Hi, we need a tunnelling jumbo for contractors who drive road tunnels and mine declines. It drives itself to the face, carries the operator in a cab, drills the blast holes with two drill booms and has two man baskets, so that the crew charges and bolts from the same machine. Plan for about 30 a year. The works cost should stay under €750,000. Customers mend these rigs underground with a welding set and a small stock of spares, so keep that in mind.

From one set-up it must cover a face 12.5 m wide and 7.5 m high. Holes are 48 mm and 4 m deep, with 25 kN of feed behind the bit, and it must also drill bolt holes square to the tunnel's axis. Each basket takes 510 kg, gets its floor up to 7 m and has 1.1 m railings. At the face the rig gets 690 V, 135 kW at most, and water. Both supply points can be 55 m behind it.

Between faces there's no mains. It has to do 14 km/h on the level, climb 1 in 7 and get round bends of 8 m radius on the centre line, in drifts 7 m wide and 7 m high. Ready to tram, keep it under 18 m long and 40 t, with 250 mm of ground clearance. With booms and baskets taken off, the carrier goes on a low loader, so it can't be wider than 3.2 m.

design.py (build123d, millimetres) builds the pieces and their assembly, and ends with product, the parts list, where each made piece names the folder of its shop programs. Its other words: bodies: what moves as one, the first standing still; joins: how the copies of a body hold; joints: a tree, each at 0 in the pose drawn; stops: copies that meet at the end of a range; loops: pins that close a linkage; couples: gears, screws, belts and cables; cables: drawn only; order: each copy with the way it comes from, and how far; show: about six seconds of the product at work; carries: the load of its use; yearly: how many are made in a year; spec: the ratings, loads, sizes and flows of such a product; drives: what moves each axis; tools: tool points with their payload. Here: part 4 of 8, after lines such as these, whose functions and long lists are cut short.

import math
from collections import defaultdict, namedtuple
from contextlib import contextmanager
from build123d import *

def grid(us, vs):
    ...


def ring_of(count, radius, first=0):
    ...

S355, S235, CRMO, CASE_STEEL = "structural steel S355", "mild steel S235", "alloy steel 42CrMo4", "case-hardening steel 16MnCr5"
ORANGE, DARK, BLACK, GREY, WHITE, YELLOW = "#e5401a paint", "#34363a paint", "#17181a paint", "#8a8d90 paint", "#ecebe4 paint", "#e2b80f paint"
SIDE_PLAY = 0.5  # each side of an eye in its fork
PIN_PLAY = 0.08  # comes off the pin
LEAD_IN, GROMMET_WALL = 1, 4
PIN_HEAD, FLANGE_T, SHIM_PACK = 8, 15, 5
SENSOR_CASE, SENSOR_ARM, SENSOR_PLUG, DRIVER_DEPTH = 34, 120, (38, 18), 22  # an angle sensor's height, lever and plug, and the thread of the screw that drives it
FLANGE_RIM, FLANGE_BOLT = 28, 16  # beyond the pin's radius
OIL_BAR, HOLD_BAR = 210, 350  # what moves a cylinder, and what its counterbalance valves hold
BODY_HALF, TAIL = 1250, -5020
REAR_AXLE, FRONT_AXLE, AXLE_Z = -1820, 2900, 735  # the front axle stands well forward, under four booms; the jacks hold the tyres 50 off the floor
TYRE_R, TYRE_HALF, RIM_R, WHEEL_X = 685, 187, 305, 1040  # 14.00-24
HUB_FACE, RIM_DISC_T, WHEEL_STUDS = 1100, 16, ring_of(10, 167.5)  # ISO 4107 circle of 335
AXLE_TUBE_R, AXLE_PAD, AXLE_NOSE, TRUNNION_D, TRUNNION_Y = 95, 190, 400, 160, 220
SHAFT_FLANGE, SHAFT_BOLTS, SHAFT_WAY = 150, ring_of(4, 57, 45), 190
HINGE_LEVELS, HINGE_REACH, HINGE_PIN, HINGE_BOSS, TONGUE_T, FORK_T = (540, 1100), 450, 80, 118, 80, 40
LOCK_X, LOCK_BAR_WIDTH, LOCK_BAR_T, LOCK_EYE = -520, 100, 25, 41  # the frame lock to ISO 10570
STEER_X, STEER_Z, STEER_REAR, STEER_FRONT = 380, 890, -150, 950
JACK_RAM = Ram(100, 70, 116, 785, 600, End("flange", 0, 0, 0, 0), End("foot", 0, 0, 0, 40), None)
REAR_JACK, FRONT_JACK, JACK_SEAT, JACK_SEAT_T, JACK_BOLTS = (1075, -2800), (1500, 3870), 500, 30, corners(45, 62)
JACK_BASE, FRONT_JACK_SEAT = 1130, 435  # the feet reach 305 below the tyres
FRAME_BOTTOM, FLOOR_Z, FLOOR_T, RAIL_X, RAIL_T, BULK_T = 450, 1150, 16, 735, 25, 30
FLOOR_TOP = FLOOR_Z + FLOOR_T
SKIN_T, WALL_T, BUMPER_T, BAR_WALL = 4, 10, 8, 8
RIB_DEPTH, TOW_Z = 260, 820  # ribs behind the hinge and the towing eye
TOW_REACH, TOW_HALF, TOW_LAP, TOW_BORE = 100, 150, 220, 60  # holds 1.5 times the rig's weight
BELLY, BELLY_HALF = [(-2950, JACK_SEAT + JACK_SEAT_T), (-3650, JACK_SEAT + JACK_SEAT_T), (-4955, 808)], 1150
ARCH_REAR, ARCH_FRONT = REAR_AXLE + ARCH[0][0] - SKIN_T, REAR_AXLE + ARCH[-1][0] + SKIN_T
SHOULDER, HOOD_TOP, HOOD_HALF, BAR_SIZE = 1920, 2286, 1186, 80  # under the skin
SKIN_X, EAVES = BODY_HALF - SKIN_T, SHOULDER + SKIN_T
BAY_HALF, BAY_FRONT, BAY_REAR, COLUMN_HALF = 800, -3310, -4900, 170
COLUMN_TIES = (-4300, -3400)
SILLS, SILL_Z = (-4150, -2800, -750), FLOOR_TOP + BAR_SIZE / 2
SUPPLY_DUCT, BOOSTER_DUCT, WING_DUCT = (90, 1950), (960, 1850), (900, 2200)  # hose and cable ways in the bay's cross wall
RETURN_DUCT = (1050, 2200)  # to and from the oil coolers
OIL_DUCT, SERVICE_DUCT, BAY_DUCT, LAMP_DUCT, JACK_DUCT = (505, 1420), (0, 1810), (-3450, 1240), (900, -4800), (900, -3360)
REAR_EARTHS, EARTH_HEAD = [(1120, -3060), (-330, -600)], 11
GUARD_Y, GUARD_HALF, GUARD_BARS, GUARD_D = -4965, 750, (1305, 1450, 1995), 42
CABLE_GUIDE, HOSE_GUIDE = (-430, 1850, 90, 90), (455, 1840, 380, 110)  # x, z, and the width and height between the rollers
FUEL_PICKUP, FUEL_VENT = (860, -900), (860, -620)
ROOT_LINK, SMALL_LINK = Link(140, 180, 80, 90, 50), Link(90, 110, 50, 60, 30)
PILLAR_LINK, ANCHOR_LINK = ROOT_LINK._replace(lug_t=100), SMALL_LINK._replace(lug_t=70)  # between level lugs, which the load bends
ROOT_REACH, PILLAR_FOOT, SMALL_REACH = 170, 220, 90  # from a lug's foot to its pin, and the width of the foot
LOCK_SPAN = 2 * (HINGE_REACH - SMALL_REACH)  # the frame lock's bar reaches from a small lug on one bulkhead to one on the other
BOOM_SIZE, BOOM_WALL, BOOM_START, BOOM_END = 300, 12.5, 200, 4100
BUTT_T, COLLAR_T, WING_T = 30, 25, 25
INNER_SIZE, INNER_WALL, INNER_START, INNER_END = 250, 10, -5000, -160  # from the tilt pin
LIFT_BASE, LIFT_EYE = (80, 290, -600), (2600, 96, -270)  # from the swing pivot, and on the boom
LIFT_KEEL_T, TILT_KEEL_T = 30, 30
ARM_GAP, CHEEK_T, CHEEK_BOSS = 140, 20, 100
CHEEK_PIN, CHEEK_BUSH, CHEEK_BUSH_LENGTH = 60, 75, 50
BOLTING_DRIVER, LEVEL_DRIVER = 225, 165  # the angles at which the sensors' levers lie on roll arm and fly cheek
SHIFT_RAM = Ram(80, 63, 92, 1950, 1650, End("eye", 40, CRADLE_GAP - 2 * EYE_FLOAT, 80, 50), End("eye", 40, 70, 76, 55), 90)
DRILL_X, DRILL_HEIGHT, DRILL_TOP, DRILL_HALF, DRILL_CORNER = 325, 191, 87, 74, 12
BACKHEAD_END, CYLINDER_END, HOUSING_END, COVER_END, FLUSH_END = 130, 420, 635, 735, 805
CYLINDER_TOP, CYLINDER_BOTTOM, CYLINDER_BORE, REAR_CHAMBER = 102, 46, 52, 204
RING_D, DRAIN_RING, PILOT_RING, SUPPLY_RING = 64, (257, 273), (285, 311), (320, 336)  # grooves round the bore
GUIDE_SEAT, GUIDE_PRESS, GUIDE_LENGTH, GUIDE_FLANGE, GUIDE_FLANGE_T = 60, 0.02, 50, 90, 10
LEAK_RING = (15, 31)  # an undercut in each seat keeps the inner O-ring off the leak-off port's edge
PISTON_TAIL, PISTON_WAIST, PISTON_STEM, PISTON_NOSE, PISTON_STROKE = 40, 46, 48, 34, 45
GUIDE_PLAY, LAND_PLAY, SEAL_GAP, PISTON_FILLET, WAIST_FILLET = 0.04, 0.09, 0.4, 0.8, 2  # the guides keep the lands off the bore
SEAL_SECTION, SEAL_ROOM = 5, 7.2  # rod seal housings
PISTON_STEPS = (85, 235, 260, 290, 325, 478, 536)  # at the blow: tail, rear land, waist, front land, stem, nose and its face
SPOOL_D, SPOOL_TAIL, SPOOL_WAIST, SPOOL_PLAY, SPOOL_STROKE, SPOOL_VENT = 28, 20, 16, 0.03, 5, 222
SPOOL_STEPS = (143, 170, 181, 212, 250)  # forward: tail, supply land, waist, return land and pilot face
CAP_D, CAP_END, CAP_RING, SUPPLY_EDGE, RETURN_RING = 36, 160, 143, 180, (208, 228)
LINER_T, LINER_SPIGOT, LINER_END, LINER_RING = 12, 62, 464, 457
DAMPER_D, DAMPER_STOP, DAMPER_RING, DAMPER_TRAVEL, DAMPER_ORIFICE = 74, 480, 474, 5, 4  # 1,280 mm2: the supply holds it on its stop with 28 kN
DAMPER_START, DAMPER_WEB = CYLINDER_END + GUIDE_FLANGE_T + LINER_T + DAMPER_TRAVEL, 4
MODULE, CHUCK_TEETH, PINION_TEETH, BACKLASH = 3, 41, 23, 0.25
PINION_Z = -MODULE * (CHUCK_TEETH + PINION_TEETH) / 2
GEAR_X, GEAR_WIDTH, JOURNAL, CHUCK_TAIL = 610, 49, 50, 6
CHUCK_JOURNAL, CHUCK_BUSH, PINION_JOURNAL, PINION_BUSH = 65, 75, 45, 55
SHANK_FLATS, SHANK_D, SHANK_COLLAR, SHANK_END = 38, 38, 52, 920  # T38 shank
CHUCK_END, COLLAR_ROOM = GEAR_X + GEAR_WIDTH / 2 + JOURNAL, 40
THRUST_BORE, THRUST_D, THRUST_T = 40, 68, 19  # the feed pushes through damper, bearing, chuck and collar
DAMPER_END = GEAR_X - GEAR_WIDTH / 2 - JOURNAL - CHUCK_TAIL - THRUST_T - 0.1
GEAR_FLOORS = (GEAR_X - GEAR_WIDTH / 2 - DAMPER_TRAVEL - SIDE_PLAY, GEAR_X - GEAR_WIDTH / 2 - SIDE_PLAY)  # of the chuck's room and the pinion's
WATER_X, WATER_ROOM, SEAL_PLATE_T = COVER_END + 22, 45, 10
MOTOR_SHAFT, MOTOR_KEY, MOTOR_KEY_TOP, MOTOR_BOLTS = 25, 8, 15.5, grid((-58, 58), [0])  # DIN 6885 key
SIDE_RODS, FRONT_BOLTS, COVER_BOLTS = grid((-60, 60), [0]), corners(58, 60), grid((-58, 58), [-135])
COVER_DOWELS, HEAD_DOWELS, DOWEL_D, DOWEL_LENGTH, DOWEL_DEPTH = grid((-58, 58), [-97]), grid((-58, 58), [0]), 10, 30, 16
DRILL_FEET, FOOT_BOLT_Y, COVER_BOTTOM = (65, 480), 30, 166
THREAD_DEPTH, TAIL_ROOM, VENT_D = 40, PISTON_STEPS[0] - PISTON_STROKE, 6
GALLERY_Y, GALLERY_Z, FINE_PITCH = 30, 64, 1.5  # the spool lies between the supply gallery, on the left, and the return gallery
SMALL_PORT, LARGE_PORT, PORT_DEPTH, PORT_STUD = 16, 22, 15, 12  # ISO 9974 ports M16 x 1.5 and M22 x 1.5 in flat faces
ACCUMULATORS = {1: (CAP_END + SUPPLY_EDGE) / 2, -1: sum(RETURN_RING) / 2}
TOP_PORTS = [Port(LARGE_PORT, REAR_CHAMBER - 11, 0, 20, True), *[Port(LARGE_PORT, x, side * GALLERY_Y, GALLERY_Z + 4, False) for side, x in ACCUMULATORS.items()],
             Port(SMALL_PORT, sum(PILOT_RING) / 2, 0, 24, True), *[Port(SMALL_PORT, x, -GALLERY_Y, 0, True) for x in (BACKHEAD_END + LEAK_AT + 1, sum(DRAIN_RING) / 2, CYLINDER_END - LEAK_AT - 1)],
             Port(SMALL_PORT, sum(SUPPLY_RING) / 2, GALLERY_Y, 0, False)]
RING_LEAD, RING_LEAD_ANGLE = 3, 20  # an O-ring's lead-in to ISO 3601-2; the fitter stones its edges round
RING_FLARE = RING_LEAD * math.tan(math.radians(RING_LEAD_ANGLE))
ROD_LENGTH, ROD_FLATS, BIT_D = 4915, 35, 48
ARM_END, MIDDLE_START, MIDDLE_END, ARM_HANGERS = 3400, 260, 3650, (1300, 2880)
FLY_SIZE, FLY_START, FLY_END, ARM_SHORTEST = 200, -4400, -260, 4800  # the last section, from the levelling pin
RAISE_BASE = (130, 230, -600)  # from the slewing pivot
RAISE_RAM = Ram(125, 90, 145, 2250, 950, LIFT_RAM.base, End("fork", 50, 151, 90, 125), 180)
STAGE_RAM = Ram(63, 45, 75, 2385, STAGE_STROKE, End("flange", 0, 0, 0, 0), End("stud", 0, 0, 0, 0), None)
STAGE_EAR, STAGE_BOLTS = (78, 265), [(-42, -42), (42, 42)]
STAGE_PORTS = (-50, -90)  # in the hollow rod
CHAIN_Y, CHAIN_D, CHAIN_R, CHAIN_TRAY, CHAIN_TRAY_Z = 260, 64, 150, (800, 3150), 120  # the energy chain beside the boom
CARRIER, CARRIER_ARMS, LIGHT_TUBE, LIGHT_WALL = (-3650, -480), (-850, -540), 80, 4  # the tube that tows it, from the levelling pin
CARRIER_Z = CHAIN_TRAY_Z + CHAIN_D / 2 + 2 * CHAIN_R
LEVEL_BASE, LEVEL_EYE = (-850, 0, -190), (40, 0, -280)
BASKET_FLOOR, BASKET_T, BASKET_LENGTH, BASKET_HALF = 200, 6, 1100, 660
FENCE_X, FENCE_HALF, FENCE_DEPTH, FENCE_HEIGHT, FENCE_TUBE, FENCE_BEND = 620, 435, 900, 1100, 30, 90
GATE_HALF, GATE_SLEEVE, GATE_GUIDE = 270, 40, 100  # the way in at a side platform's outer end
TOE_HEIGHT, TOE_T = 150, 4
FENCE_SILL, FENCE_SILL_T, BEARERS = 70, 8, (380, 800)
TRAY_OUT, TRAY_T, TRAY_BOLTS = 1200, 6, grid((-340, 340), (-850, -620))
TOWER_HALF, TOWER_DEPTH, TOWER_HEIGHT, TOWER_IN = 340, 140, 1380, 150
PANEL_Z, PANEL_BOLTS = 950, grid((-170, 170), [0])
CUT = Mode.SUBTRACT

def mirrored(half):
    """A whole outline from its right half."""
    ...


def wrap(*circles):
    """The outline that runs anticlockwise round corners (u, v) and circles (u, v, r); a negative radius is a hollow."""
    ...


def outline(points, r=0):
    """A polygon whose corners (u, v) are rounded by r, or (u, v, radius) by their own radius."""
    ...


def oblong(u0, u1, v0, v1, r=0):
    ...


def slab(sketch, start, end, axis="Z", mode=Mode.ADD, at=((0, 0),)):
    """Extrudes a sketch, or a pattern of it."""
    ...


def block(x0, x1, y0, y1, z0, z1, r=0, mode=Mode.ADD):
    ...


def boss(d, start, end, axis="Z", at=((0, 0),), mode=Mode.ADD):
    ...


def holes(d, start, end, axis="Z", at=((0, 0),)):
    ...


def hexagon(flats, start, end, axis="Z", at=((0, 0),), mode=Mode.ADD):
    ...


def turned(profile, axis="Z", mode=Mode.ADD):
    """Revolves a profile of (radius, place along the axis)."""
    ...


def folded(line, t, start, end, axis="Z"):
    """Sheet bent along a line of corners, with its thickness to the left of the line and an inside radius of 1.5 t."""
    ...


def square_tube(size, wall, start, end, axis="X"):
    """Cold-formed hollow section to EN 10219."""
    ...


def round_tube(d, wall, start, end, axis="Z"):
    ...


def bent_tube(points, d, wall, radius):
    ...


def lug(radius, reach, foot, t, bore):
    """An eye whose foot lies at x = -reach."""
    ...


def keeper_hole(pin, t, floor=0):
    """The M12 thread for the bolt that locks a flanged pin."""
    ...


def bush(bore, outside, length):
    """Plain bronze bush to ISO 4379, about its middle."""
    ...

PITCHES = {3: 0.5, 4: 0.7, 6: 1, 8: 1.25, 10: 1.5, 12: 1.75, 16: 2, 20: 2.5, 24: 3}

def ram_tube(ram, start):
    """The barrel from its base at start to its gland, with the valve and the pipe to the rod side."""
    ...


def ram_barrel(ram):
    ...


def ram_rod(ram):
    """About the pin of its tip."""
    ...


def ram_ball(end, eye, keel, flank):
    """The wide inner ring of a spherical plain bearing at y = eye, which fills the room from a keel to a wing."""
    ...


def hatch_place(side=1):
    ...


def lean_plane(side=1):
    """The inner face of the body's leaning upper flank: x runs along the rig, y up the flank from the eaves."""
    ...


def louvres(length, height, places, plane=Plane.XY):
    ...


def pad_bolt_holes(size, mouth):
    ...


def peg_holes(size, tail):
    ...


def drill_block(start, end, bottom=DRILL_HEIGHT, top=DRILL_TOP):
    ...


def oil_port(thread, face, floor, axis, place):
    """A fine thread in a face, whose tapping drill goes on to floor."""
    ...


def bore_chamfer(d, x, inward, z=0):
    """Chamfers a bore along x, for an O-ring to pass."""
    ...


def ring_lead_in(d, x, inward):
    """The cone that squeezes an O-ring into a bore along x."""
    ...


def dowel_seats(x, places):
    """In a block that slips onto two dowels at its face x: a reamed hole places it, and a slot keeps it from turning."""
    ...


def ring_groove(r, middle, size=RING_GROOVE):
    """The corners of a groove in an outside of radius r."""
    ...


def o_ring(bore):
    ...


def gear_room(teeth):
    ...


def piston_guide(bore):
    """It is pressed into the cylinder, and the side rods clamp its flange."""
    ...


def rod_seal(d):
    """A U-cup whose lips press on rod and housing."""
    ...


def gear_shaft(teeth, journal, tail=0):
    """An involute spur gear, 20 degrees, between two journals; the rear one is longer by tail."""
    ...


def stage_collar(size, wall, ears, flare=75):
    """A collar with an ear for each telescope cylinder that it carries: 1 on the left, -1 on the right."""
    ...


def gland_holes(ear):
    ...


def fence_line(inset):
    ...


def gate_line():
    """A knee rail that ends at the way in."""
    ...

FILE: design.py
def make_percussion_cylinder():
    with BuildPart() as piece:
        drill_block(BACKHEAD_END, CYLINDER_END, CYLINDER_BOTTOM, CYLINDER_TOP)
        holes(CYLINDER_BORE, BACKHEAD_END, CYLINDER_END, "X")
        holes(GUIDE_SEAT, BACKHEAD_END, REAR_CHAMBER, "X")
        holes(GUIDE_SEAT, CYLINDER_END - GUIDE_LENGTH, CYLINDER_END, "X")
        for ring in (DRAIN_RING, PILOT_RING, SUPPLY_RING):
            holes(RING_D, *ring, "X")
        for face, inward in ((BACKHEAD_END, 1), (CYLINDER_END, -1)):
            holes(RING_D, *sorted(face + inward * depth for depth in LEAK_RING), "X")
            for depth in (0, LEAK_RING[1]):  # the inner O-ring swells in the undercut, and is squeezed a second time
                ring_lead_in(GUIDE_SEAT, face + inward * depth, inward)
        holes(17.5, BACKHEAD_END, CYLINDER_END, "X", SIDE_RODS)
        spool = [(0, GALLERY_Z)]
        holes(CAP_D, BACKHEAD_END, SUPPLY_EDGE, "X", spool)
        bore_chamfer(CAP_D, BACKHEAD_END, 1, GALLERY_Z)
        holes(SPOOL_D, SUPPLY_EDGE, SPOOL_STEPS[-1], "X", spool)
        holes(CAP_D, *RETURN_RING, "X", spool)
        holes(SPOOL_WAIST, SPOOL_STEPS[-1], sum(PILOT_RING) / 2, "X", spool)  # pilot gallery
        for side, x in ACCUMULATORS.items():
            oil_port(LARGE_PORT, side * DRILL_HALF, side * (CAP_D / 2 - 2), "Y", (x, GALLERY_Z))
            for face in (BACKHEAD_END, CYLINDER_END):
                oil_port(SMALL_PORT, face, (BACKHEAD_END + CYLINDER_END) / 2, "X", (side * GALLERY_Y, GALLERY_Z))
        for port in TOP_PORTS:
            oil_port(port.thread, CYLINDER_TOP, port.floor, "Z", (port.x, port.y))
    return piece.part


def make_guide_o_ring():
    with BuildPart() as piece:
        o_ring(55)
    return piece.part


def make_cap_o_ring():
    with BuildPart() as piece:
        o_ring(31)
    return piece.part


def make_spigot_o_ring():
    with BuildPart() as piece:
        o_ring(57)
    return piece.part


def make_damper_o_ring():
    with BuildPart() as piece:
        o_ring(69)
    return piece.part


def make_liner_o_ring():
    with BuildPart() as piece:
        o_ring(85)
    return piece.part


def make_rear_piston_guide():
    with BuildPart() as piece:
        piston_guide(PISTON_TAIL)
    return piece.part


def make_front_piston_guide():
    with BuildPart() as piece:
        piston_guide(PISTON_STEM)
    return piece.part


def make_rear_piston_seal():
    with BuildPart() as piece:
        rod_seal(PISTON_TAIL)
    return piece.part


def make_front_piston_seal():
    with BuildPart() as piece:
        rod_seal(PISTON_STEM)
    return piece.part


def make_hammer_piston():
    with BuildPart() as piece:
        tail, stem, land, waist = (PISTON_TAIL - GUIDE_PLAY) / 2, (PISTON_STEM - GUIDE_PLAY) / 2, (CYLINDER_BORE - LAND_PLAY) / 2, PISTON_WAIST / 2
        a, b, c, d, e, f, g = PISTON_STEPS
        turned([(0, a), (tail - LEAD_IN, a), (tail, a + LEAD_IN), (tail, b, PISTON_FILLET), (land, b), (land, c), (waist, c, WAIST_FILLET), (waist, d, WAIST_FILLET), (land, d), (land, e), (stem, e, PISTON_FILLET),
                (stem, f - LEAD_IN), (stem - LEAD_IN, f), (PISTON_NOSE / 2, f, PISTON_FILLET), (PISTON_NOSE / 2, g - LEAD_IN), (PISTON_NOSE / 2 - LEAD_IN, g), (0, g)])
    return piece.part

def make_damper_liner():
    """It backs the front seal and closes the damper's oil room."""
    with BuildPart() as piece:
        start, rim, spigot = CYLINDER_END + GUIDE_FLANGE_T, GUIDE_FLANGE / 2 - 0.03, (LINER_SPIGOT - PIN_PLAY) / 2
        bore, step = (PISTON_STEM + SEAL_GAP) / 2, start + LINER_T
        turned([(bore, start), (rim, start), *ring_groove(rim, start + LINER_T / 2), (rim, step - LEAD_IN), (rim - LEAD_IN, step), (spigot, step), *ring_groove(spigot, LINER_RING),
                (spigot, LINER_END - LEAD_IN), (spigot - LEAD_IN, LINER_END), (bore, LINER_END)])
    return piece.part


def make_damper_piston():
    """The rock's recoil drives it back, and its oil goes through an orifice to the supply accumulator."""
    with BuildPart() as piece:
        r, nose, bore, floor = (DAMPER_D - PIN_PLAY) / 2, THRUST_D / 2 - 0.5, PISTON_STEM / 2 + 1, LINER_END + DAMPER_TRAVEL
        seat, way = (THRUST_BORE + GUIDE_PRESS) / 2, PISTON_NOSE / 2 + 1  # the spigot that carries the thrust bearing
        turned([(LINER_SPIGOT / 2 + RING_FLARE, DAMPER_START), (r - LEAD_IN, DAMPER_START), (r, DAMPER_START + LEAD_IN), *ring_groove(r, DAMPER_RING), (r, DAMPER_STOP), (nose, DAMPER_STOP),
                (nose, DAMPER_END - LEAD_IN), (nose - LEAD_IN, DAMPER_END), (seat, DAMPER_END), (seat, DAMPER_END + DAMPER_WEB),
                (way, DAMPER_END + DAMPER_WEB), (way, DAMPER_END - DAMPER_WEB), (bore, DAMPER_END - DAMPER_WEB), (bore, floor), (LINER_SPIGOT / 2, floor), (LINER_SPIGOT / 2, DAMPER_START + RING_LEAD)])
    return piece.part


def make_gear_housing():
    with BuildPart() as piece:
        drill_block(CYLINDER_END, HOUSING_END)
        holes(GUIDE_FLANGE, CYLINDER_END, CYLINDER_END + GUIDE_FLANGE_T + LINER_T, "X")
        holes(DAMPER_D, CYLINDER_END, DAMPER_STOP, "X")
        bore_chamfer(GUIDE_FLANGE, CYLINDER_END, 1)
        bore_chamfer(DAMPER_D, CYLINDER_END + GUIDE_FLANGE_T + LINER_T, 1)
        holes(THRUST_D + 0.2, DAMPER_STOP, HOUSING_END, "X")
        inlet = (DAMPER_START - DAMPER_TRAVEL / 2, 0)
        oil_port(SMALL_PORT, DRILL_TOP, DRILL_TOP - 2 * PORT_DEPTH, "Z", inlet)
        holes(DAMPER_ORIFICE, 0, DRILL_TOP, at=[inlet])
        holes(DOWEL_D, HOUSING_END - DOWEL_DEPTH, HOUSING_END, "X", COVER_DOWELS)
        for z, teeth, seat, pocket in zip((0, PINION_Z), (CHUCK_TEETH, PINION_TEETH), (CHUCK_BUSH, PINION_BUSH), GEAR_FLOORS):
            holes(PISTON_NOSE + 2, CYLINDER_END, HOUSING_END, "X", [(0, z)])
            holes(seat, pocket - JOURNAL, pocket, "X", [(0, z)])
            holes(gear_room(teeth), pocket, HOUSING_END, "X", [(0, z)])
        holes(12, 0, DRILL_TOP, at=[(GEAR_X, 0)])  # oil mist for gears, bearings and shank
        holes(16, CYLINDER_END, CYLINDER_END + THREAD_DEPTH, "X", SIDE_RODS)
        holes(12, CYLINDER_END, CYLINDER_END + THREAD_DEPTH, "X", [(y, PINION_Z) for y, _ in MOTOR_BOLTS])
        holes(16, HOUSING_END - THREAD_DEPTH, HOUSING_END, "X", FRONT_BOLTS + COVER_BOLTS)
        holes(16, -DRILL_HEIGHT, THREAD_DEPTH - DRILL_HEIGHT, at=grid(DRILL_FEET[1:], (-FOOT_BOLT_Y, FOOT_BOLT_Y)))
    return piece.part


def make_gear_cover():
    with BuildPart() as piece:
        drill_block(HOUSING_END, COVER_END, COVER_BOTTOM)
        holes(CHUCK_BUSH, HOUSING_END, HOUSING_END + JOURNAL, "X")
        holes(PINION_BUSH, HOUSING_END, HOUSING_END + JOURNAL, "X", [(0, PINION_Z)])
        holes(SHANK_D + 2, HOUSING_END, COVER_END, "X")
        holes(SHANK_COLLAR + 2, HOUSING_END, HOUSING_END + JOURNAL + COLLAR_ROOM, "X")  # its floor pulls the rod out of the hole
        holes(VENT_D, HOUSING_END, COVER_END, "X", [(0, PINION_Z)])  # lets the mist out
        holes(17.5, HOUSING_END, COVER_END, "X", FRONT_BOLTS + COVER_BOLTS)
        dowel_seats(HOUSING_END, COVER_DOWELS)
        holes(DOWEL_D, COVER_END - DOWEL_DEPTH, COVER_END, "X", HEAD_DOWELS)
    return piece.part


def make_flushing_head():
    with BuildPart() as piece:
        drill_block(COVER_END, FLUSH_END, DRILL_TOP)
        holes(WATER_ROOM, COVER_END, FLUSH_END, "X")
        for start in (COVER_END, FLUSH_END - SEAL_ROOM):
            holes(SHANK_D + 2 * SEAL_SECTION, start, start + SEAL_ROOM, "X")
        holes(17.5, COVER_END, FLUSH_END, "X", FRONT_BOLTS)
        dowel_seats(COVER_END, HEAD_DOWELS)
        oil_port(SMALL_PORT, DRILL_TOP, 0, "Z", (WATER_X, 0))
    return piece.part


def make_flushing_seal():
    with BuildPart() as piece:
        rod_seal(SHANK_D)
    return piece.part


def make_seal_plate():
    with BuildPart() as piece:
        block(-DRILL_HALF - 3, DRILL_HALF + 3, -DRILL_TOP, DRILL_TOP, 0, SEAL_PLATE_T, DRILL_CORNER)
        holes(SHANK_D + 2, 0, SEAL_PLATE_T)
        holes(17.5, 0, SEAL_PLATE_T, at=FRONT_BOLTS)
    return piece.part


def make_thrust_bearing():
    with BuildPart() as piece:
        round_tube(THRUST_D, (THRUST_D - THRUST_BORE) / 2, 0, THRUST_T)
    return piece.part


def make_chuck_gear():
    with BuildPart() as piece:
        gear_shaft(CHUCK_TEETH, CHUCK_JOURNAL, CHUCK_TAIL)
        hexagon(SHANK_FLATS + 0.2, -GEAR_WIDTH / 2 - JOURNAL - CHUCK_TAIL, GEAR_WIDTH / 2 + JOURNAL, mode=CUT)
    return piece.part


def make_drill_pinion():
    with BuildPart() as piece:
        h = GEAR_WIDTH / 2 + JOURNAL
        gear_shaft(PINION_TEETH, PINION_JOURNAL)
        holes(MOTOR_SHAFT, -h, h)
        block(0, MOTOR_KEY_TOP + 0.3, -MOTOR_KEY / 2, MOTOR_KEY / 2, -h, h, mode=CUT)
    return piece.part


def make_rotation_motor():
    with BuildPart() as piece:
        slab(wrap((*MOTOR_BOLTS[0], 16), (0, 0, 45), (*MOTOR_BOLTS[1], 16), (0, 0, 45)), 0, 15)
        turned([(0, 15), (40, 15), (40, 90), (44, 90), (44, 170), (38, 180), (0, 180)])
        block(-30, 30, -56, 0, 100, 160, 6)  # port block
        holes(13.5, 0, 15, at=MOTOR_BOLTS)
        turned([(0, 0), (12.55, 0), (12.55, 100), (30.1, 100), (30.1, 140), (0, 140)], mode=CUT)
    return piece.part


def make_rotation_motor_shaft():
    with BuildPart() as piece:
        boss(MOTOR_SHAFT - 0.04, -170, 101)
        boss(60, 100.2, 139.8)
        block(0, MOTOR_KEY_TOP, 0.02 - MOTOR_KEY / 2, MOTOR_KEY / 2 - 0.02, -165, -95)
    return piece.part


def make_accumulator():
    with BuildPart() as piece:
        turned([(0, -PORT_STUD), (LARGE_PORT / 2, -PORT_STUD), (LARGE_PORT / 2, 0), (62, 0), (62, 70, 35), (0, 70)])
        hexagon(22, 70, 84)
    return piece.part


def make_spool_valve():
    with BuildPart() as piece:
        tail, land, waist = (SPOOL_TAIL - SPOOL_PLAY) / 2, (SPOOL_D - SPOOL_PLAY) / 2, SPOOL_WAIST / 2
        a, b, c, d, e = SPOOL_STEPS
        turned([(0, a), (tail - LEAD_IN, a), (tail, a + LEAD_IN), (tail, b, PISTON_FILLET), (land, b), (land, c), (waist, c, WAIST_FILLET), (waist, d, WAIST_FILLET), (land, d), (land, e - LEAD_IN), (land - LEAD_IN, e), (0, e)])
        turned([(0, a), (4, a), (4, SPOOL_VENT + VENT_D), (0, SPOOL_VENT + VENT_D + 2.4)], mode=CUT)  # keeps the tail's end at return pressure
        holes(VENT_D, -SPOOL_D, SPOOL_D, "Y", [(0, SPOOL_VENT)])
    return piece.part


def make_spool_cap():
    """Guides and stops the spool's tail; the backhead shuts it in."""
    with BuildPart() as piece:
        r, floor = (CAP_D + GUIDE_PRESS) / 2, SPOOL_STEPS[0] - SPOOL_STROKE
        turned([(0, BACKHEAD_END), (r, BACKHEAD_END), *ring_groove(r, CAP_RING), (r, CAP_END - LEAD_IN), (r - LEAD_IN, CAP_END), (SPOOL_TAIL / 2, CAP_END), (SPOOL_TAIL / 2, floor), (0, floor)])
    return piece.part


def make_small_port_plug():
    with BuildPart() as piece:
        boss(SMALL_PORT, -PORT_STUD, 0)
        hexagon(8, -6, 0, mode=CUT)
    return piece.part


def make_large_port_plug():
    with BuildPart() as piece:
        boss(LARGE_PORT, -PORT_STUD, 0)
        boss(27, 0, 5)
        hexagon(10, -3, 5, mode=CUT)
    return piece.part


def make_drill_dowel():
    with BuildPart() as piece:
        boss(DOWEL_D, 0, DOWEL_LENGTH)
    return piece.part


def make_shank_adapter():
    with BuildPart() as piece:
        hexagon(SHANK_FLATS, PISTON_STEPS[-1], CHUCK_END)
        boss(SHANK_COLLAR, CHUCK_END, CHUCK_END + 8)
        boss(SHANK_D, CHUCK_END, SHANK_END)
        holes(12, WATER_X - 10, SHANK_END)
        holes(10, -SHANK_D, SHANK_D, "X", [(0, WATER_X)])
    return piece.part


def make_rod_coupling():
    with BuildPart() as piece:
        bush(SHANK_D, 55, 170)
    return piece.part


def make_drill_rod():
    with BuildPart() as piece:
        boss(SHANK_D, 0, 100)
        hexagon(ROD_FLATS, 100, ROD_LENGTH - 60)
        boss(32, ROD_LENGTH - 60, ROD_LENGTH)
        holes(9.5, 0, ROD_LENGTH)
    return piece.part


def make_button_bit():
    with BuildPart() as piece:
        turned([(16, -55), (20.5, -55), (20.5, 25), (BIT_D / 2, 55), (18, 62), (0, 62), (0, 0), (16, 0)])
        boss(9, 55, 68, at=ring_of(6, 14))
        holes(9, 0, 68)  # flushing hole
    return piece.part


# ---- Basket booms


def make_raise_lug():
    with BuildPart() as piece:
        lug(52, ROOT_REACH + RAISE_BASE[0], PILLAR_FOOT, ANCHOR_LINK.lug_t, ANCHOR_LINK.pin)
    return piece.part


def make_raise_cylinder_barrel():
    with BuildPart() as piece:
        ram_barrel(RAISE_RAM)
    return piece.part


def make_raise_cylinder_rod():
    with BuildPart() as piece:
        ram_rod(RAISE_RAM)
    return piece.part


def make_raise_cylinder_ball():
    with BuildPart() as piece:
        ram_ball(RAISE_RAM.base, LIFT_EYE[1], LIFT_KEEL_T / 2, BOOM_SIZE / 2)
    return piece.part


def make_basket_boom_tube():
    with BuildPart() as piece:
        square_tube(BOOM_SIZE, BOOM_WALL, BOOM_START, ARM_END)
        pad_bolt_holes(BOOM_SIZE, ARM_END)
    return piece.part


def make_middle_tube():
    with BuildPart() as piece:
        square_tube(INNER_SIZE, BOOM_WALL, MIDDLE_START, MIDDLE_END)
        pad_bolt_holes(INNER_SIZE, MIDDLE_END)
        peg_holes(INNER_SIZE, MIDDLE_START)
    return piece.part


def make_fly_tube():
    with BuildPart() as piece:
        square_tube(FLY_SIZE, INNER_WALL, FLY_START, FLY_END)
        peg_holes(FLY_SIZE, FLY_START)
    return piece.part


def make_outer_collar():
    with BuildPart() as piece:
        stage_collar(BOOM_SIZE, BOOM_WALL, [1], 25)
        gland_holes(1)
    return piece.part


def make_middle_collar():
    with BuildPart() as piece:
        stage_collar(INNER_SIZE, BOOM_WALL, [1, -1])
        gland_holes(-1)
        holes(25, 0, COLLAR_T, at=[STAGE_EAR])
    return piece.part


def make_fly_collar():
    with BuildPart() as piece:
        stage_collar(FLY_SIZE, INNER_WALL, [-1])
        holes(25, 0, COLLAR_T, at=[(-STAGE_EAR[0], STAGE_EAR[1])])
    return piece.part


def make_fly_butt():
    with BuildPart() as piece:
        block(-112, 112, -112, 112, 0, CHEEK_T, 25)
    return piece.part


def make_fly_cheek():
    with BuildPart() as piece:
        lug(70, -FLY_END - CHEEK_T, 190, CHEEK_T, CHEEK_BOSS + 0.1)
        holes(10, 0, CHEEK_T, at=ring_of(1, SENSOR_ARM, LEVEL_DRIVER))
    return piece.part


def make_level_lug():
    with BuildPart() as piece:
        slab(wrap((0, 0, 42), (70, -LEVEL_BASE[2] - FLY_SIZE / 2), (-45, -LEVEL_BASE[2] - FLY_SIZE / 2)), 0, CHEEK_T)
        holes(40, 0, CHEEK_T)
    return piece.part


def make_chain_tray():
    with BuildPart() as piece:
        half, edge = (CHAIN_TRAY[1] - CHAIN_TRAY[0]) / 2, CHAIN_Y + CHAIN_D / 2 + 15
        folded([(edge, CHAIN_TRAY_Z + 70), (edge, CHAIN_TRAY_Z), (BOOM_SIZE / 2, CHAIN_TRAY_Z)], SKIN_T, -half, half, "X")
    return piece.part


def make_chain_carrier():
    with BuildPart() as piece:
        square_tube(LIGHT_TUBE, LIGHT_WALL, *CARRIER)
    return piece.part


def make_carrier_bush():
    with BuildPart() as piece:
        half, inner = LIGHT_TUBE / 2, LIGHT_TUBE / 2 - LIGHT_WALL
        block(-half, half, -half, half, 0, 5, 2 * LIGHT_WALL)
        block(-inner, inner, -inner, inner, -20, 0, 2 * LIGHT_WALL)  # its ribs are left out
        holes(50, -20, 5)
    return piece.part


def make_carrier_arm():
    with BuildPart() as piece:
        flank, seat = FLY_SIZE / 2, CARRIER_Z - LIGHT_TUBE / 2
        slab(outline([(flank, -75), (flank + 40, -75), (CHAIN_Y + 35, seat - 100), (CHAIN_Y + 35, seat), (CHAIN_Y - 35, seat), (flank, 75)]), -WALL_T / 2, WALL_T / 2, "X")
    return piece.part


def make_stage_cylinder_barrel():
    with BuildPart() as piece:
        gland = ram_tube(STAGE_RAM, 0)
        slab(oblong(-60, 60, -60, 60, 16), gland - 20, gland, "X")
        holes(STAGE_RAM.rod + 0.2, gland - 20, gland, "X")
        holes(17.5, gland - 20, gland, "X", STAGE_BOLTS)
    return piece.part


def make_stage_cylinder_rod():
    with BuildPart() as piece:
        ram_rod(STAGE_RAM)
        boss(24, 0, 55, "X")
        holes(12, 5, STAGE_RAM.rod, at=grid(STAGE_PORTS, [0]))  # oil reaches the second stage through its rod; on the first these are plugged
    return piece.part


def make_basket_cheek():
    with BuildPart() as piece:
        slab(wrap((0, 0, 75), (*LEVEL_EYE[::2], 50), (420, -200, -220), (1000, BASKET_FLOOR - 50), (1000, BASKET_FLOOR), (30, BASKET_FLOOR), (30, 110)), 0, CHEEK_T)
        holes(CHEEK_PIN, 0, CHEEK_T)
        keeper_hole(CHEEK_PIN, CHEEK_T)
        holes(40, 0, CHEEK_T, at=[LEVEL_EYE[::2]])
        slab(oblong(-LIGHT_TUBE / 2 - SIDE_PLAY, LIGHT_TUBE / 2 + SIDE_PLAY, -LIGHT_TUBE, 0), 0, CHEEK_T, mode=CUT, at=grid(BEARERS, [BASKET_FLOOR]))
    return piece.part


def make_basket_floor():
    with BuildPart() as piece:
        top = BASKET_FLOOR + BASKET_T
        folded([(BASKET_LENGTH, top - 100), (BASKET_LENGTH, top), (0, top), (0, top - 100)], BASKET_T, -BASKET_HALF, BASKET_HALF, "Y")
        holes(13.5, BASKET_FLOOR, top, at=[(FENCE_X + u, side * (TRAY_OUT + v)) for side in (1, -1) for u, v in TRAY_BOLTS])
    return piece.part


def make_basket_bearer():
    """Takes the side platform's load across to the cheeks."""
    with BuildPart() as piece:
        square_tube(LIGHT_TUBE, LIGHT_WALL, -BASKET_HALF, BASKET_HALF, "Y")
    return piece.part


def make_basket_tower():
    with BuildPart() as piece:
        folded([(TOWER_DEPTH, TOWER_HALF), (20, TOWER_HALF), (20, -TOWER_HALF), (TOWER_DEPTH, -TOWER_HALF)], SKIN_T, 0, TOWER_HEIGHT)
        louvres(480, 30, grid([0], range(1120, 1321, 50)), Plane.YZ.offset(20))
        holes(9, 20, 20 + SKIN_T, "X", [(y, PANEL_Z) for y, _ in PANEL_BOLTS])
        holes(50, 20, 20 + SKIN_T, "X", [(0, PANEL_Z)])
        holes(40, -TOWER_HALF, TOWER_HALF, "Y", [(80, 700)])  # harness anchors
    return piece.part


def make_side_platform():
    with BuildPart() as piece:
        block(-FENCE_HALF - 35, FENCE_HALF + 35, -FENCE_DEPTH - 10, 30, 0, TRAY_T, 10)
        holes(13.5, 0, TRAY_T, at=TRAY_BOLTS)
    return piece.part


def make_fence_sill():
    """Spreads the posts' moment over the deck."""
    with BuildPart() as piece:
        x, y = FENCE_HALF + FENCE_TUBE / 2, FENCE_TUBE / 2
        slab(outline(mirrored([(x, y, 12), (x, -FENCE_DEPTH - 5), (x - FENCE_SILL, -FENCE_DEPTH - 5), (x - FENCE_SILL, y - FENCE_SILL, 20)])), 0, FENCE_SILL_T)
    return piece.part


def make_toe_board():
    with BuildPart() as piece:
        x, y = FENCE_HALF + FENCE_TUBE / 2, FENCE_TUBE / 2
        folded([(-x, -FENCE_DEPTH - 10), (-x, y), (x, y), (x, -FENCE_DEPTH - 10)], TOE_T, 0, TOE_HEIGHT)
    return piece.part


def make_platform_toe_board():
    with BuildPart() as piece:
        add(make_toe_board())
    return piece.part


def make_top_rail():
    with BuildPart() as piece:
        bent_tube(fence_line(0), FENCE_TUBE, 3, FENCE_BEND)
    return piece.part


def make_knee_rail():
    with BuildPart() as piece:
        bent_tube(fence_line(FENCE_TUBE), FENCE_TUBE, 3, FENCE_BEND - 20)
    return piece.part


def make_rail_plug():
    with BuildPart() as piece:
        r = FENCE_TUBE / 2 - 3
        turned([(0, -12), (r - LEAD_IN, -12), (r, LEAD_IN - 12), (r, 0), (FENCE_TUBE / 2, 0), (FENCE_TUBE / 2 - 2, 3), (0, 3)])  # its ribs are left out
    return piece.part


def make_gate_rail():
    with BuildPart() as piece:
        bent_tube(gate_line(), FENCE_TUBE, 3, FENCE_BEND - 20)
    return piece.part


def make_drop_bar():
    with BuildPart() as piece:
        round_tube(FENCE_TUBE, 3, GATE_SLEEVE / 2 - GATE_HALF, GATE_HALF - GATE_SLEEVE / 2)
    return piece.part


def make_drop_bar_sleeve():
    with BuildPart() as piece:
        square_tube(GATE_SLEEVE, 4, 0, GATE_GUIDE, "Z")
    return piece.part


def make_fence_post():
    with BuildPart() as piece:
        square_tube(FENCE_TUBE, 4, FENCE_SILL_T, FENCE_HEIGHT - FENCE_TUBE, "Z")
    return piece.part


def make_basket_panel():
    with BuildPart() as piece:
        block(-190, 190, -40, 40, 0, 6, 10)
        block(-150, 150, -90, 90, 6, 90, 12)
        boss(40, 90, 115, at=[(100, 0)])
        boss(18, 90, 150, "Y", grid((-90, 0), [50]))
        holes(9, 0, 6, at=PANEL_BOLTS)
    return piece.part


# ---- Layout: where each copy stands, what it moves with, what holds it and how it goes in
PLACES, BODIES = defaultdict(list), {}
JOINS, JOINTS, LOOPS, COUPLES, STOPS, DRIVES, CABLES, TOOLS, FLOWS, LOADS = ([] for _ in range(10))
BENCHES = [[]]
X, Y, Z = Vector(1, 0, 0), Vector(0, 1, 0), Vector(0, 0, 1)
SIDES = {1: "right", -1: "left"}


def at(x=0, y=0, z=0, up=Z, along=None):
    """A place with the piece's z along up and its x along along."""
    return Plane((x, y, z), x_dir=along or (Y if abs(up.X) > 0.99 else X), z_dir=up).location


def flanks(x, inner, t, z=0, along=X):
    """Two upright plates of thickness t, with their inner faces at y = -inner and +inner."""
    up = along.cross(Z)
    return [at(x, up.Y * inner, z, up, along), at(x, -up.Y * (inner + t), z, up, along)]


def spot(frame, x=0, y=0, z=0):
    return (frame * Pos(x, y, z)).position


def heading(frame, way):
    return spot(frame, *way) - frame.position


def put(copies, way=None, travel=400):
    """Way is where the copies come from, or a list of the moves from their place outward."""
    step = {"put": list(copies)}
    if isinstance(way, list):
        step["path"] = [tuple(move) for move in way]
    elif BENCHES[-1]:
        step.update({"from": tuple(way), "travel": travel})
    BENCHES[-1].append(step)


@contextmanager
def aside(name, way=Z, travel=3000):
    """What is fitted inside this block is built on its own, then brought in as one."""
    BENCHES.append([])
    yield
    steps = BENCHES.pop()
    BENCHES[-1].append({"group": name, "steps": steps})
    put(["@" + name], way, travel)


def join(kind, copies, others):
    JOINS.extend([a, b, kind] for a in copies for b in others)


class Body:
    """What moves as one. Places and ways are given in its own frame."""

    def __init__(self, name, frame):
        self.name, self.frame = name, frame
        BODIES.setdefault(name, [])

    def moved(self, place):
        return Body(self.name, self.frame * place)

    def copy(self, piece, place=Location()):
        PLACES[piece].append(self.frame * place)
        BODIES[self.name].append(f"{piece}-{len(PLACES[piece])}")
        return BODIES[self.name][-1]

    def fit(self, piece, places=Location(), way=Z, travel=400, **joins):
        """Puts copies in from one way; weld=, press= and the like name what they are joined to."""
        copies = [self.copy(piece, place) for place in (places if isinstance(places, list) else [places])]
        put(copies, [heading(self.frame, move) for move in way] if isinstance(way, list) else heading(self.frame, way), travel)
        for kind, others in joins.items():
            join(kind, copies, others)
        return copies

    def screw(self, piece, places, travel=150, **joins):
        """Puts copies in along their own z."""
        copies = []
        for way in dict.fromkeys(tuple(round(v, 6) for v in heading(place, Z)) for place in places):
            copies += self.fit(piece, [place for place in places if heading(place, Z).dot(Vector(way)) > 0.9999], Vector(way), travel, **joins)
        return copies

    def through_bolts(self, d, length, grip, places):
        """Bolts with nuts, where sheet is too thin for a thread."""
        self.screw(f"Bolt M{d}x{length}", places, 40)
        self.screw(f"Nut M{d}", [place * at(z=-grip, up=-Z) for place in places], 20)

    def pin(self, d, grip, centre, way=Y, shims=0):
        """A headed pin with its circlip. Across unmachined tubes, shims are picked to suit the stack."""
        head = at(*centre, way) * Pos(0, 0, grip / 2)
        self.fit(f"Pin {d}x{grip + shims}", head, way, grip + 20)
        if shims:
            self.fit(f"Shim pack {d}", head * at(z=-grip, up=-Z), -way, 25)
        self.fit(f"Circlip {d}", head * at(z=-grip - shims - SIDE_PLAY - 0.05, up=-Z), -way, 20)

    def pivot(self, d, grip, centre, way, along=X):
        """A flanged pin, locked by a fitted bolt on the side opposite along."""
        head = at(*centre, way, along) * Pos(0, 0, grip / 2)
        self.fit(f"Pivot pin {d}x{grip}", head, way, grip + 10)
        self.fit("Fitted bolt", head * Pos(-d / 2 - FLANGE_BOLT, 0, FLANGE_T), way, 50)

    def sensor(self, grip, way, plug, other, width, toward):
        """The case sits on the pin through this body's origin. A shoulder screw in the other link, of that width, turns the lever; the zero is taught when the rig is calibrated."""
        case = at(*(way * (grip / 2 + FLANGE_T)), way, plug)
        up, drop = heading(self.frame, way), (grip - width) / 2 + FLANGE_T
        lever = Body(other.name, Plane(spot(self.frame * case), x_dir=heading(other.frame, toward), z_dir=up).location)
        parts = [self.copy("Angle sensor", case), lever.copy("Angle sensor lever")]
        put(parts, up, 50)
        lever.fit("Long sensor driver" if drop > 70 else "Short sensor driver", Pos(SENSOR_ARM, 0, -drop), Z, drop + 60, press=parts[1:])

    def joint(self, kind, name, on, centre, axis, limits=None, now=0, **more):
        joint = {"name": name, "type": kind, "on": on.name, "moves": self.name, "at": tuple(spot(self.frame, *centre)), "axis": tuple(heading(self.frame, axis)), **more}
        JOINTS.append({**joint, "range": [round(v - now, 1) for v in limits]} if limits else joint)
        return name

    def hinge(self, name, on, axis, limits=None, now=0, centre=(0, 0, 0), **more):
        return self.joint("hinge", name, on, centre, axis, limits, now, **more)

    def slide(self, name, on, limits, now=0, axis=X, centre=(0, 0, 0)):
        return self.joint("slide", name, on, centre, axis, limits, now)

    def point(self, x, y, z, way):
        """A point that a hose or cable passes, and its direction there."""
        return [self.name, tuple(spot(self.frame, x, y, z)), tuple(heading(self.frame, way.normalized()))]

    def sensor_tip(self, grip, way, plug):
        """Where the lead leaves the sensor on a pin through this body's origin."""
        return self.point(*(way * (grip / 2 + FLANGE_T + SENSOR_PLUG[1]) + plug * SENSOR_PLUG[0]), plug)

    def run(self, *points):
        return [self.point(*p) for p in points]


def drive(joint, by, rated, speed, **more):
    """Rated is the least that the working pressure gives against the load over the range (on a slide, the push), and the reliefs open a tenth over it.
    A cylinder's brake is its counterbalance valves."""
    DRIVES.append({"joint": joint, "by": by, "rated": round(rated), "peak": round(1.1 * rated), "speed": speed, "brake": True, **more})


def push(ram, bar=OIL_BAR):
    return bar / 10 * math.pi / 4 * ram.bore**2


def cable(d, *through, finish="black rubber"):
    CABLES.append({"d": d, "finish": finish, "through": list(through)})


def lead(*through):
    cable(8, *through)


def ram_hose(barrel, ram, way, *start):
    """A twin hose that reaches a cylinder from the side called way."""
    cable(20, *start, barrel.point(*(X * (ram.base.neck + 130) + way * ram.tube / 2), -way))


def pinned_ram(name, piece, ram, on, base, to, tip, axis, way, travel=400, hose=()):
    """A cylinder between two parallel pins; axis and way are given in the frame of the body that carries its base."""
    a, b, pin_axis = spot(on.frame, *base), spot(to.frame, *tip), heading(on.frame, axis)
    barrel = Body(f"{name} barrel", Plane(a, x_dir=b - a, z_dir=(b - a).cross(pin_axis)).location)
    rod = Body(f"{name} rod", barrel.frame * Pos((b - a).length, 0, 0))
    parts = [barrel.copy(f"{piece} barrel"), rod.copy(f"{piece} rod")]
    put(parts, heading(on.frame, way), travel)
    if hose:
        ram_hose(barrel, ram, *hose)
    barrel.hinge(f"{name} base", on, Y)
    rod.slide(f"{name} stroke", barrel, (ram.closed, ram.closed + ram.stroke), (b - a).length)
    LOOPS.append({"between": [rod.name, to.name], "at": tuple(b), "axis": tuple(pin_axis)})
    return parts


def thread(d, start, end, male=False, pitch=None):
    return {"male": male, "d": d, "pitch": pitch or PITCHES[d], "from": start, "to": end}


def tapped(d, start, end, axis="Z", at=((0, 0),), male=False):
    """The threads of a bought unit, given like its holes."""
    point = {"X": lambda u, v, w: (w, u, v), "Y": lambda u, v, w: (u, w, v), "Z": lambda u, v, w: (u, v, w)}[axis]
    return [thread(d, point(u, v, start), point(u, v, end), male) for u, v in at]


def stud(d, length):
    return tapped(d, 0, -length, male=True)


def port_stud(d):
    return [thread(d, (0, 0, 0), (0, 0, -PORT_STUD), True, FINE_PITCH)]


def made(material=S355, finish=ORANGE, **more):
    return {"material": material, "finish": finish, **more}


def bought(name, finish=DARK, kg=None, material="steel", **more):
    return {"bought": name, "finish": finish, "material": material, **({"grams": round(kg * 1000)} if kg else {}), **more}


def cylinder(ram, finish=ORANGE, extra="", **more):
    return bought(f"hydraulic cylinder {ram.bore}/{ram.rod} x {ram.stroke}, {HOLD_BAR} bar, with counterbalance valves{extra}", finish, **more)


AXLE = "rigid drive axle 30 t with differential, planetary hub reducers 23:1 and spring-applied wet disc brakes"
WHEEL = "wheel 14.00 R24 industrial, 10 bar, 14.9 t as a load wheel to 25 km/h, on a 10-stud rim"
CARDAN = "cardan shaft 3100 long with two crosses, slip spline and support bearing, 5 kNm"
ENGINE = "diesel engine drive motor 110 kW with CAN controller, fuel shut-off, torque converter, solenoid powershift gearbox, drop box and oil pump"
ANGLE_SENSOR = "absolute angle sensor with lever and elastic eye, 24 V 1 W, CANopen, M12 stud"
JACK_EXTRAS = ", ball foot and ground-pressure switch"  # the foot is drawn square to the rod


def sides(inner, t, y=0, z=0):
    """Two plates drawn in (y, z), with their inner faces at x = +inner and -inner."""
    return [at(inner, y, z, X), at(-inner - t, y, z, X)]


def shifted(inner, width, y=0, z=0):
    """Two pieces drawn upright from x = 0 to width, with their inner ends at x = +inner and -inner."""
    return [at(inner, y, z), at(-inner - width, y, z)]


def from_sides(body, piece, places, travel=600, **joins):
    return [body.fit(piece, place, X * side, travel, **joins)[0] for side, place in zip(SIDES, places)]


def weld_pairs(copies, others):
    JOINS.extend([a, b, "weld"] for a, b in zip(copies, others))


def stop_button(body, place, t):
    body.screw("Stop button", [place], 60)
    body.screw("Nut M16", [place * at(z=-t, up=-Z)], 40)


def lock_lugs(way, rise=0):
    """A fork for the frame lock's bar, on the wall that faces the hinge that way."""
    return [at(LOCK_X + side * (LOCK_BAR_T / 2 + SIDE_PLAY), -way.Y * LOCK_SPAN / 2, HINGE_LEVELS[0] + rise, X * side, way) for side in SIDES]


def frame_lock(rear):
    pivot = Vector(LOCK_X, -LOCK_SPAN / 2, HINGE_LEVELS[0])
    rear.fit("Frame lock bar", at(*(pivot - X * LOCK_BAR_T / 2), X, Z), Y)
    for rise in (0, LOCK_SPAN):
        rear.pin(SHIFT_RAM.tip.pin, round(LOCK_BAR_T + 2 * (SIDE_PLAY + CHEEK_T)), pivot + Z * rise, -X)

def rear_frame(rear):
    bulkhead = rear.fit("Rear bulkhead", at(0, -HINGE_REACH, 0, -Y))
    rails = from_sides(rear, "Rear rail", sides(RAIL_X, RAIL_T), weld=bulkhead)
    rear.fit("Axle cross plate", [Pos(0, REAR_AXLE) * p for p in flanks(0, TRUNNION_Y + FORK_T, BULK_T)], Z, 900, weld=rails)
    tongues = rear.fit("Hinge tongue", [at(z=z - TONGUE_T / 2, along=Y) for z in HINGE_LEVELS], Y, weld=bulkhead)
    rear.fit("Steering lug", [p for s in SIDES for p in level_lugs(SMALL_LINK, s * STEER_X, STEER_REAR, STEER_Z, Y)], Y, weld=bulkhead)
    seat = rear.fit("Rear jack plate", at(0, REAR_JACK[1], JACK_SEAT), -Z, weld=rails)
    rear.fit("Rear rib", at(0, -HINGE_REACH - BULK_T - RIB_DEPTH, HINGE_LEVELS[0] - RAIL_T / 2), -Z, weld=rails + bulkhead)
    tow_rib = rear.fit("Rear rib", at(0, TAIL + BUMPER_T, TOW_Z), -Y, weld=rails)
    rear.fit("Towing eye", at(0, TAIL - TOW_REACH, TOW_Z + RAIL_T, Z, -Y), weld=tow_rib)
    weld_pairs(rear.fit("Jack gusset", [at(0, REAR_JACK[1] + 105 + s * WALL_T / 2, 0, Y * -s, X * s) for s in SIDES], Z, 800, weld=seat), rails)
    floor = rear.fit("Rear floor", at(z=FLOOR_Z), Z, 700, weld=rails + bulkhead)
    cheeks = from_sides(rear, "Belly cheek", sides(BELLY_HALF - WALL_T, WALL_T), weld=floor + seat)
    rear.fit("Belly plate", way=-Z, weld=cheeks)
    rear.fit("Bumper", way=-Y, travel=2600, weld=floor + tow_rib)
    weld_pairs(from_sides(rear, "Wheel arch", shifted(RAIL_X + RAIL_T, SKIN_X - RAIL_X - RAIL_T, REAR_AXLE)), rails)
    tank_y = (ARCH_FRONT - HINGE_REACH) / 2
    shells = rear.fit("Fuel tank shell", shifted(RAIL_X + RAIL_T, SKIN_X - RAIL_X - RAIL_T - WALL_T, tank_y), -Z, 800, weld=floor)
    weld_pairs(shells, rails)
    for side, place, shell in zip(SIDES, sides(SKIN_X - WALL_T, WALL_T, tank_y), shells):
        with aside(f"{SIDES[side]} fuel tank side", X * side, 600):
            rear.screw("Port pad", [at(side * (SKIN_X - WALL_T), tank_y, FLOOR_Z - 80, X * -side)], weld=rear.fit("Fuel tank side", place, weld=[shell]))

    walls = rear.fit("Bay cross wall", at(0, BAY_FRONT + WALL_T, 0, -Y), weld=floor) + rear.fit("Hinge cross wall", at(0, -HINGE_REACH, 0, -Y), weld=floor)
    rear.fit("Small lug", lock_lugs(Y), Y, weld=bulkhead)
    rear.fit("Small lug", lock_lugs(Y, LOCK_SPAN), Y, weld=walls[1:])
    column = rear.fit("Column wall", shifted(COLUMN_HALF - WALL_T, WALL_T), Z, 1200, weld=floor + walls[:1])
    face = rear.fit("Column face", at(0, BAY_REAR + WALL_T, 0, -Y), -Y, weld=column)
    rear.fit("Column tie", [at(0, y, HOOD_TOP - WALL_T) for y in COLUMN_TIES], weld=column)
    rear.fit("Tail ladder", at(0, BAY_REAR, 0, -Y), -Y, weld=face)
    bays = rear.fit("Bay wall", shifted(BAY_HALF, WALL_T), Z, 1200, weld=floor + walls[:1])
    from_sides(rear, "Shoulder bar", [at(s * (SKIN_X - BAR_SIZE / 2), 0, SHOULDER - BAR_SIZE / 2) for s in SIDES], weld=walls)
    for side in SIDES:
        rear.fit("Sill block", [at(side * (SKIN_X - BAR_SIZE / 2), y, SILL_Z) for y in SILLS], X * side, weld=floor)
    wings = rear.fit("Tail wing", [at(), at(z=FLOOR_TOP + SHOULDER, up=-Z, along=-X)], -Y, 800)
    weld_pairs(wings, bays)
    weld_pairs(rear.fit("Hatch frame", [hatch_place(s) * at(z=-SKIN_T - BUMPER_T) for s in SIDES], Z, 800), wings)
    weld_pairs(rear.fit("Wing shelf", [at(z=SHOULDER), at(z=EAVES, up=-Z, along=-X)]), wings)
    tops = rear.fit("Right wing top") + rear.fit("Left wing top")
    weld_pairs(tops, bays)
    weld_pairs(from_sides(rear, "Wing flank", [lean_plane().location, lean_plane(-1).location * at(z=SKIN_T, up=-Z, along=-X)], weld=walls[:1]), tops)
    posts = rear.fit("Guard post", [at(s * (GUARD_HALF + 25), GUARD_Y + 25 - GUARD_D / 2) for s in SIDES], -Y)
    weld_pairs(posts, bays)
    bars = rear.fit("Guard bar", [at(0, GUARD_Y, z, X) for z in GUARD_BARS], -Y, weld=posts)
    for kind, guide in (("Cable", CABLE_GUIDE), ("Hose", HOSE_GUIDE)):
        rear.fit(f"{kind} guide plate", at(guide[0], GUARD_Y - GUARD_D / 2, guide[1], -Y), -Y, weld=bars[-1:])
    for tongue, z, way in zip(tongues, HINGE_LEVELS, (-Z, Z)):
        rear.screw(f"Bush {HINGE_PIN}x{HINGE_PIN + 10}x{TONGUE_T}", [at(z=z, up=way)], press=rear.screw("Hinge boss", [at(z=z, up=way)], weld=[tongue]))
    rear.screw("Large grommet", [at(x, BAY_FRONT + WALL_T, z, Y) for x, z in (SUPPLY_DUCT, BOOSTER_DUCT, RETURN_DUCT, *mirrored([WING_DUCT]))], 40)
    rear.screw("Large grommet", [at(x, -HINGE_REACH, z, Y) for x, z in (SERVICE_DUCT, *mirrored([OIL_DUCT]))], 40)
    rear.screw("Middle grommet", [at(COLUMN_HALF, *BAY_DUCT, X), at(BAY_HALF, *BAY_DUCT, -X)], 40)
    for x, y in mirrored([LAMP_DUCT, JACK_DUCT]):  # through the side doors
        rear.fit("Small grommet", at(x, y, FLOOR_TOP), [Z * 200, Y * (-3800 - y), X * math.copysign(600, x)])
    rear.screw("Earth stud", [at(*p, FLOOR_TOP) for p in REAR_EARTHS], 1200)
    rear.screw("Filling coupling", [at(s * SKIN_X, tank_y, FLOOR_Z - 80, X * s) for s in SIDES])
    rear.screw("Tank breather", [at(*p, FLOOR_TOP) for p in mirrored([FUEL_VENT])])
    return rails


def jack(name, frame, x, y, barrel="Jack barrel", seat=JACK_SEAT):
    rod = Body(name, Pos(x, y, 0))
    down = Plane((0, 0, 0), x_dir=-Z, z_dir=Y).location
    parts = [frame.copy(barrel, Pos(x, y, JACK_BASE) * down), rod.copy("Jack rod", down)]
    put(parts, -Z, 750)
    frame.screw("Bolt M16x50", [at(x + u, y + v, seat - 20, -Z) for u, v in JACK_BOLTS], 200)
    up = JACK_BASE - JACK_RAM.closed
    drive(rod.slide(name, frame, (up - JACK_RAM.stroke, up), axis=Z, centre=(0, 0, seat)), parts, push(JACK_RAM), 50)


def axle_parts(housing, wheels, shaft, place):
    return [housing.copy("Axle housing", place), wheels.copy("Axle hubs", place), shaft.copy("Axle pinion", place)]


def mount_wheels(wheels, y):
    for side in SIDES:
        place = at(side * WHEEL_X, y, AXLE_Z, X * side)
        put([wheels.copy("Wheel rim", place), wheels.copy("Tyre", place)], X * side, 600)
        wheels.screw("Nut M20", [place * Pos(u, v, HUB_FACE - WHEEL_X + RIM_DISC_T) for u, v in WHEEL_STUDS], 200)


def shaft_bolts(shaft, y, way, travel=40):
    for x, z in SHAFT_BOLTS:
        shaft.screw("Bolt M12x35", [at(x, y + way.Y * 15, AXLE_Z + z, way)], travel)
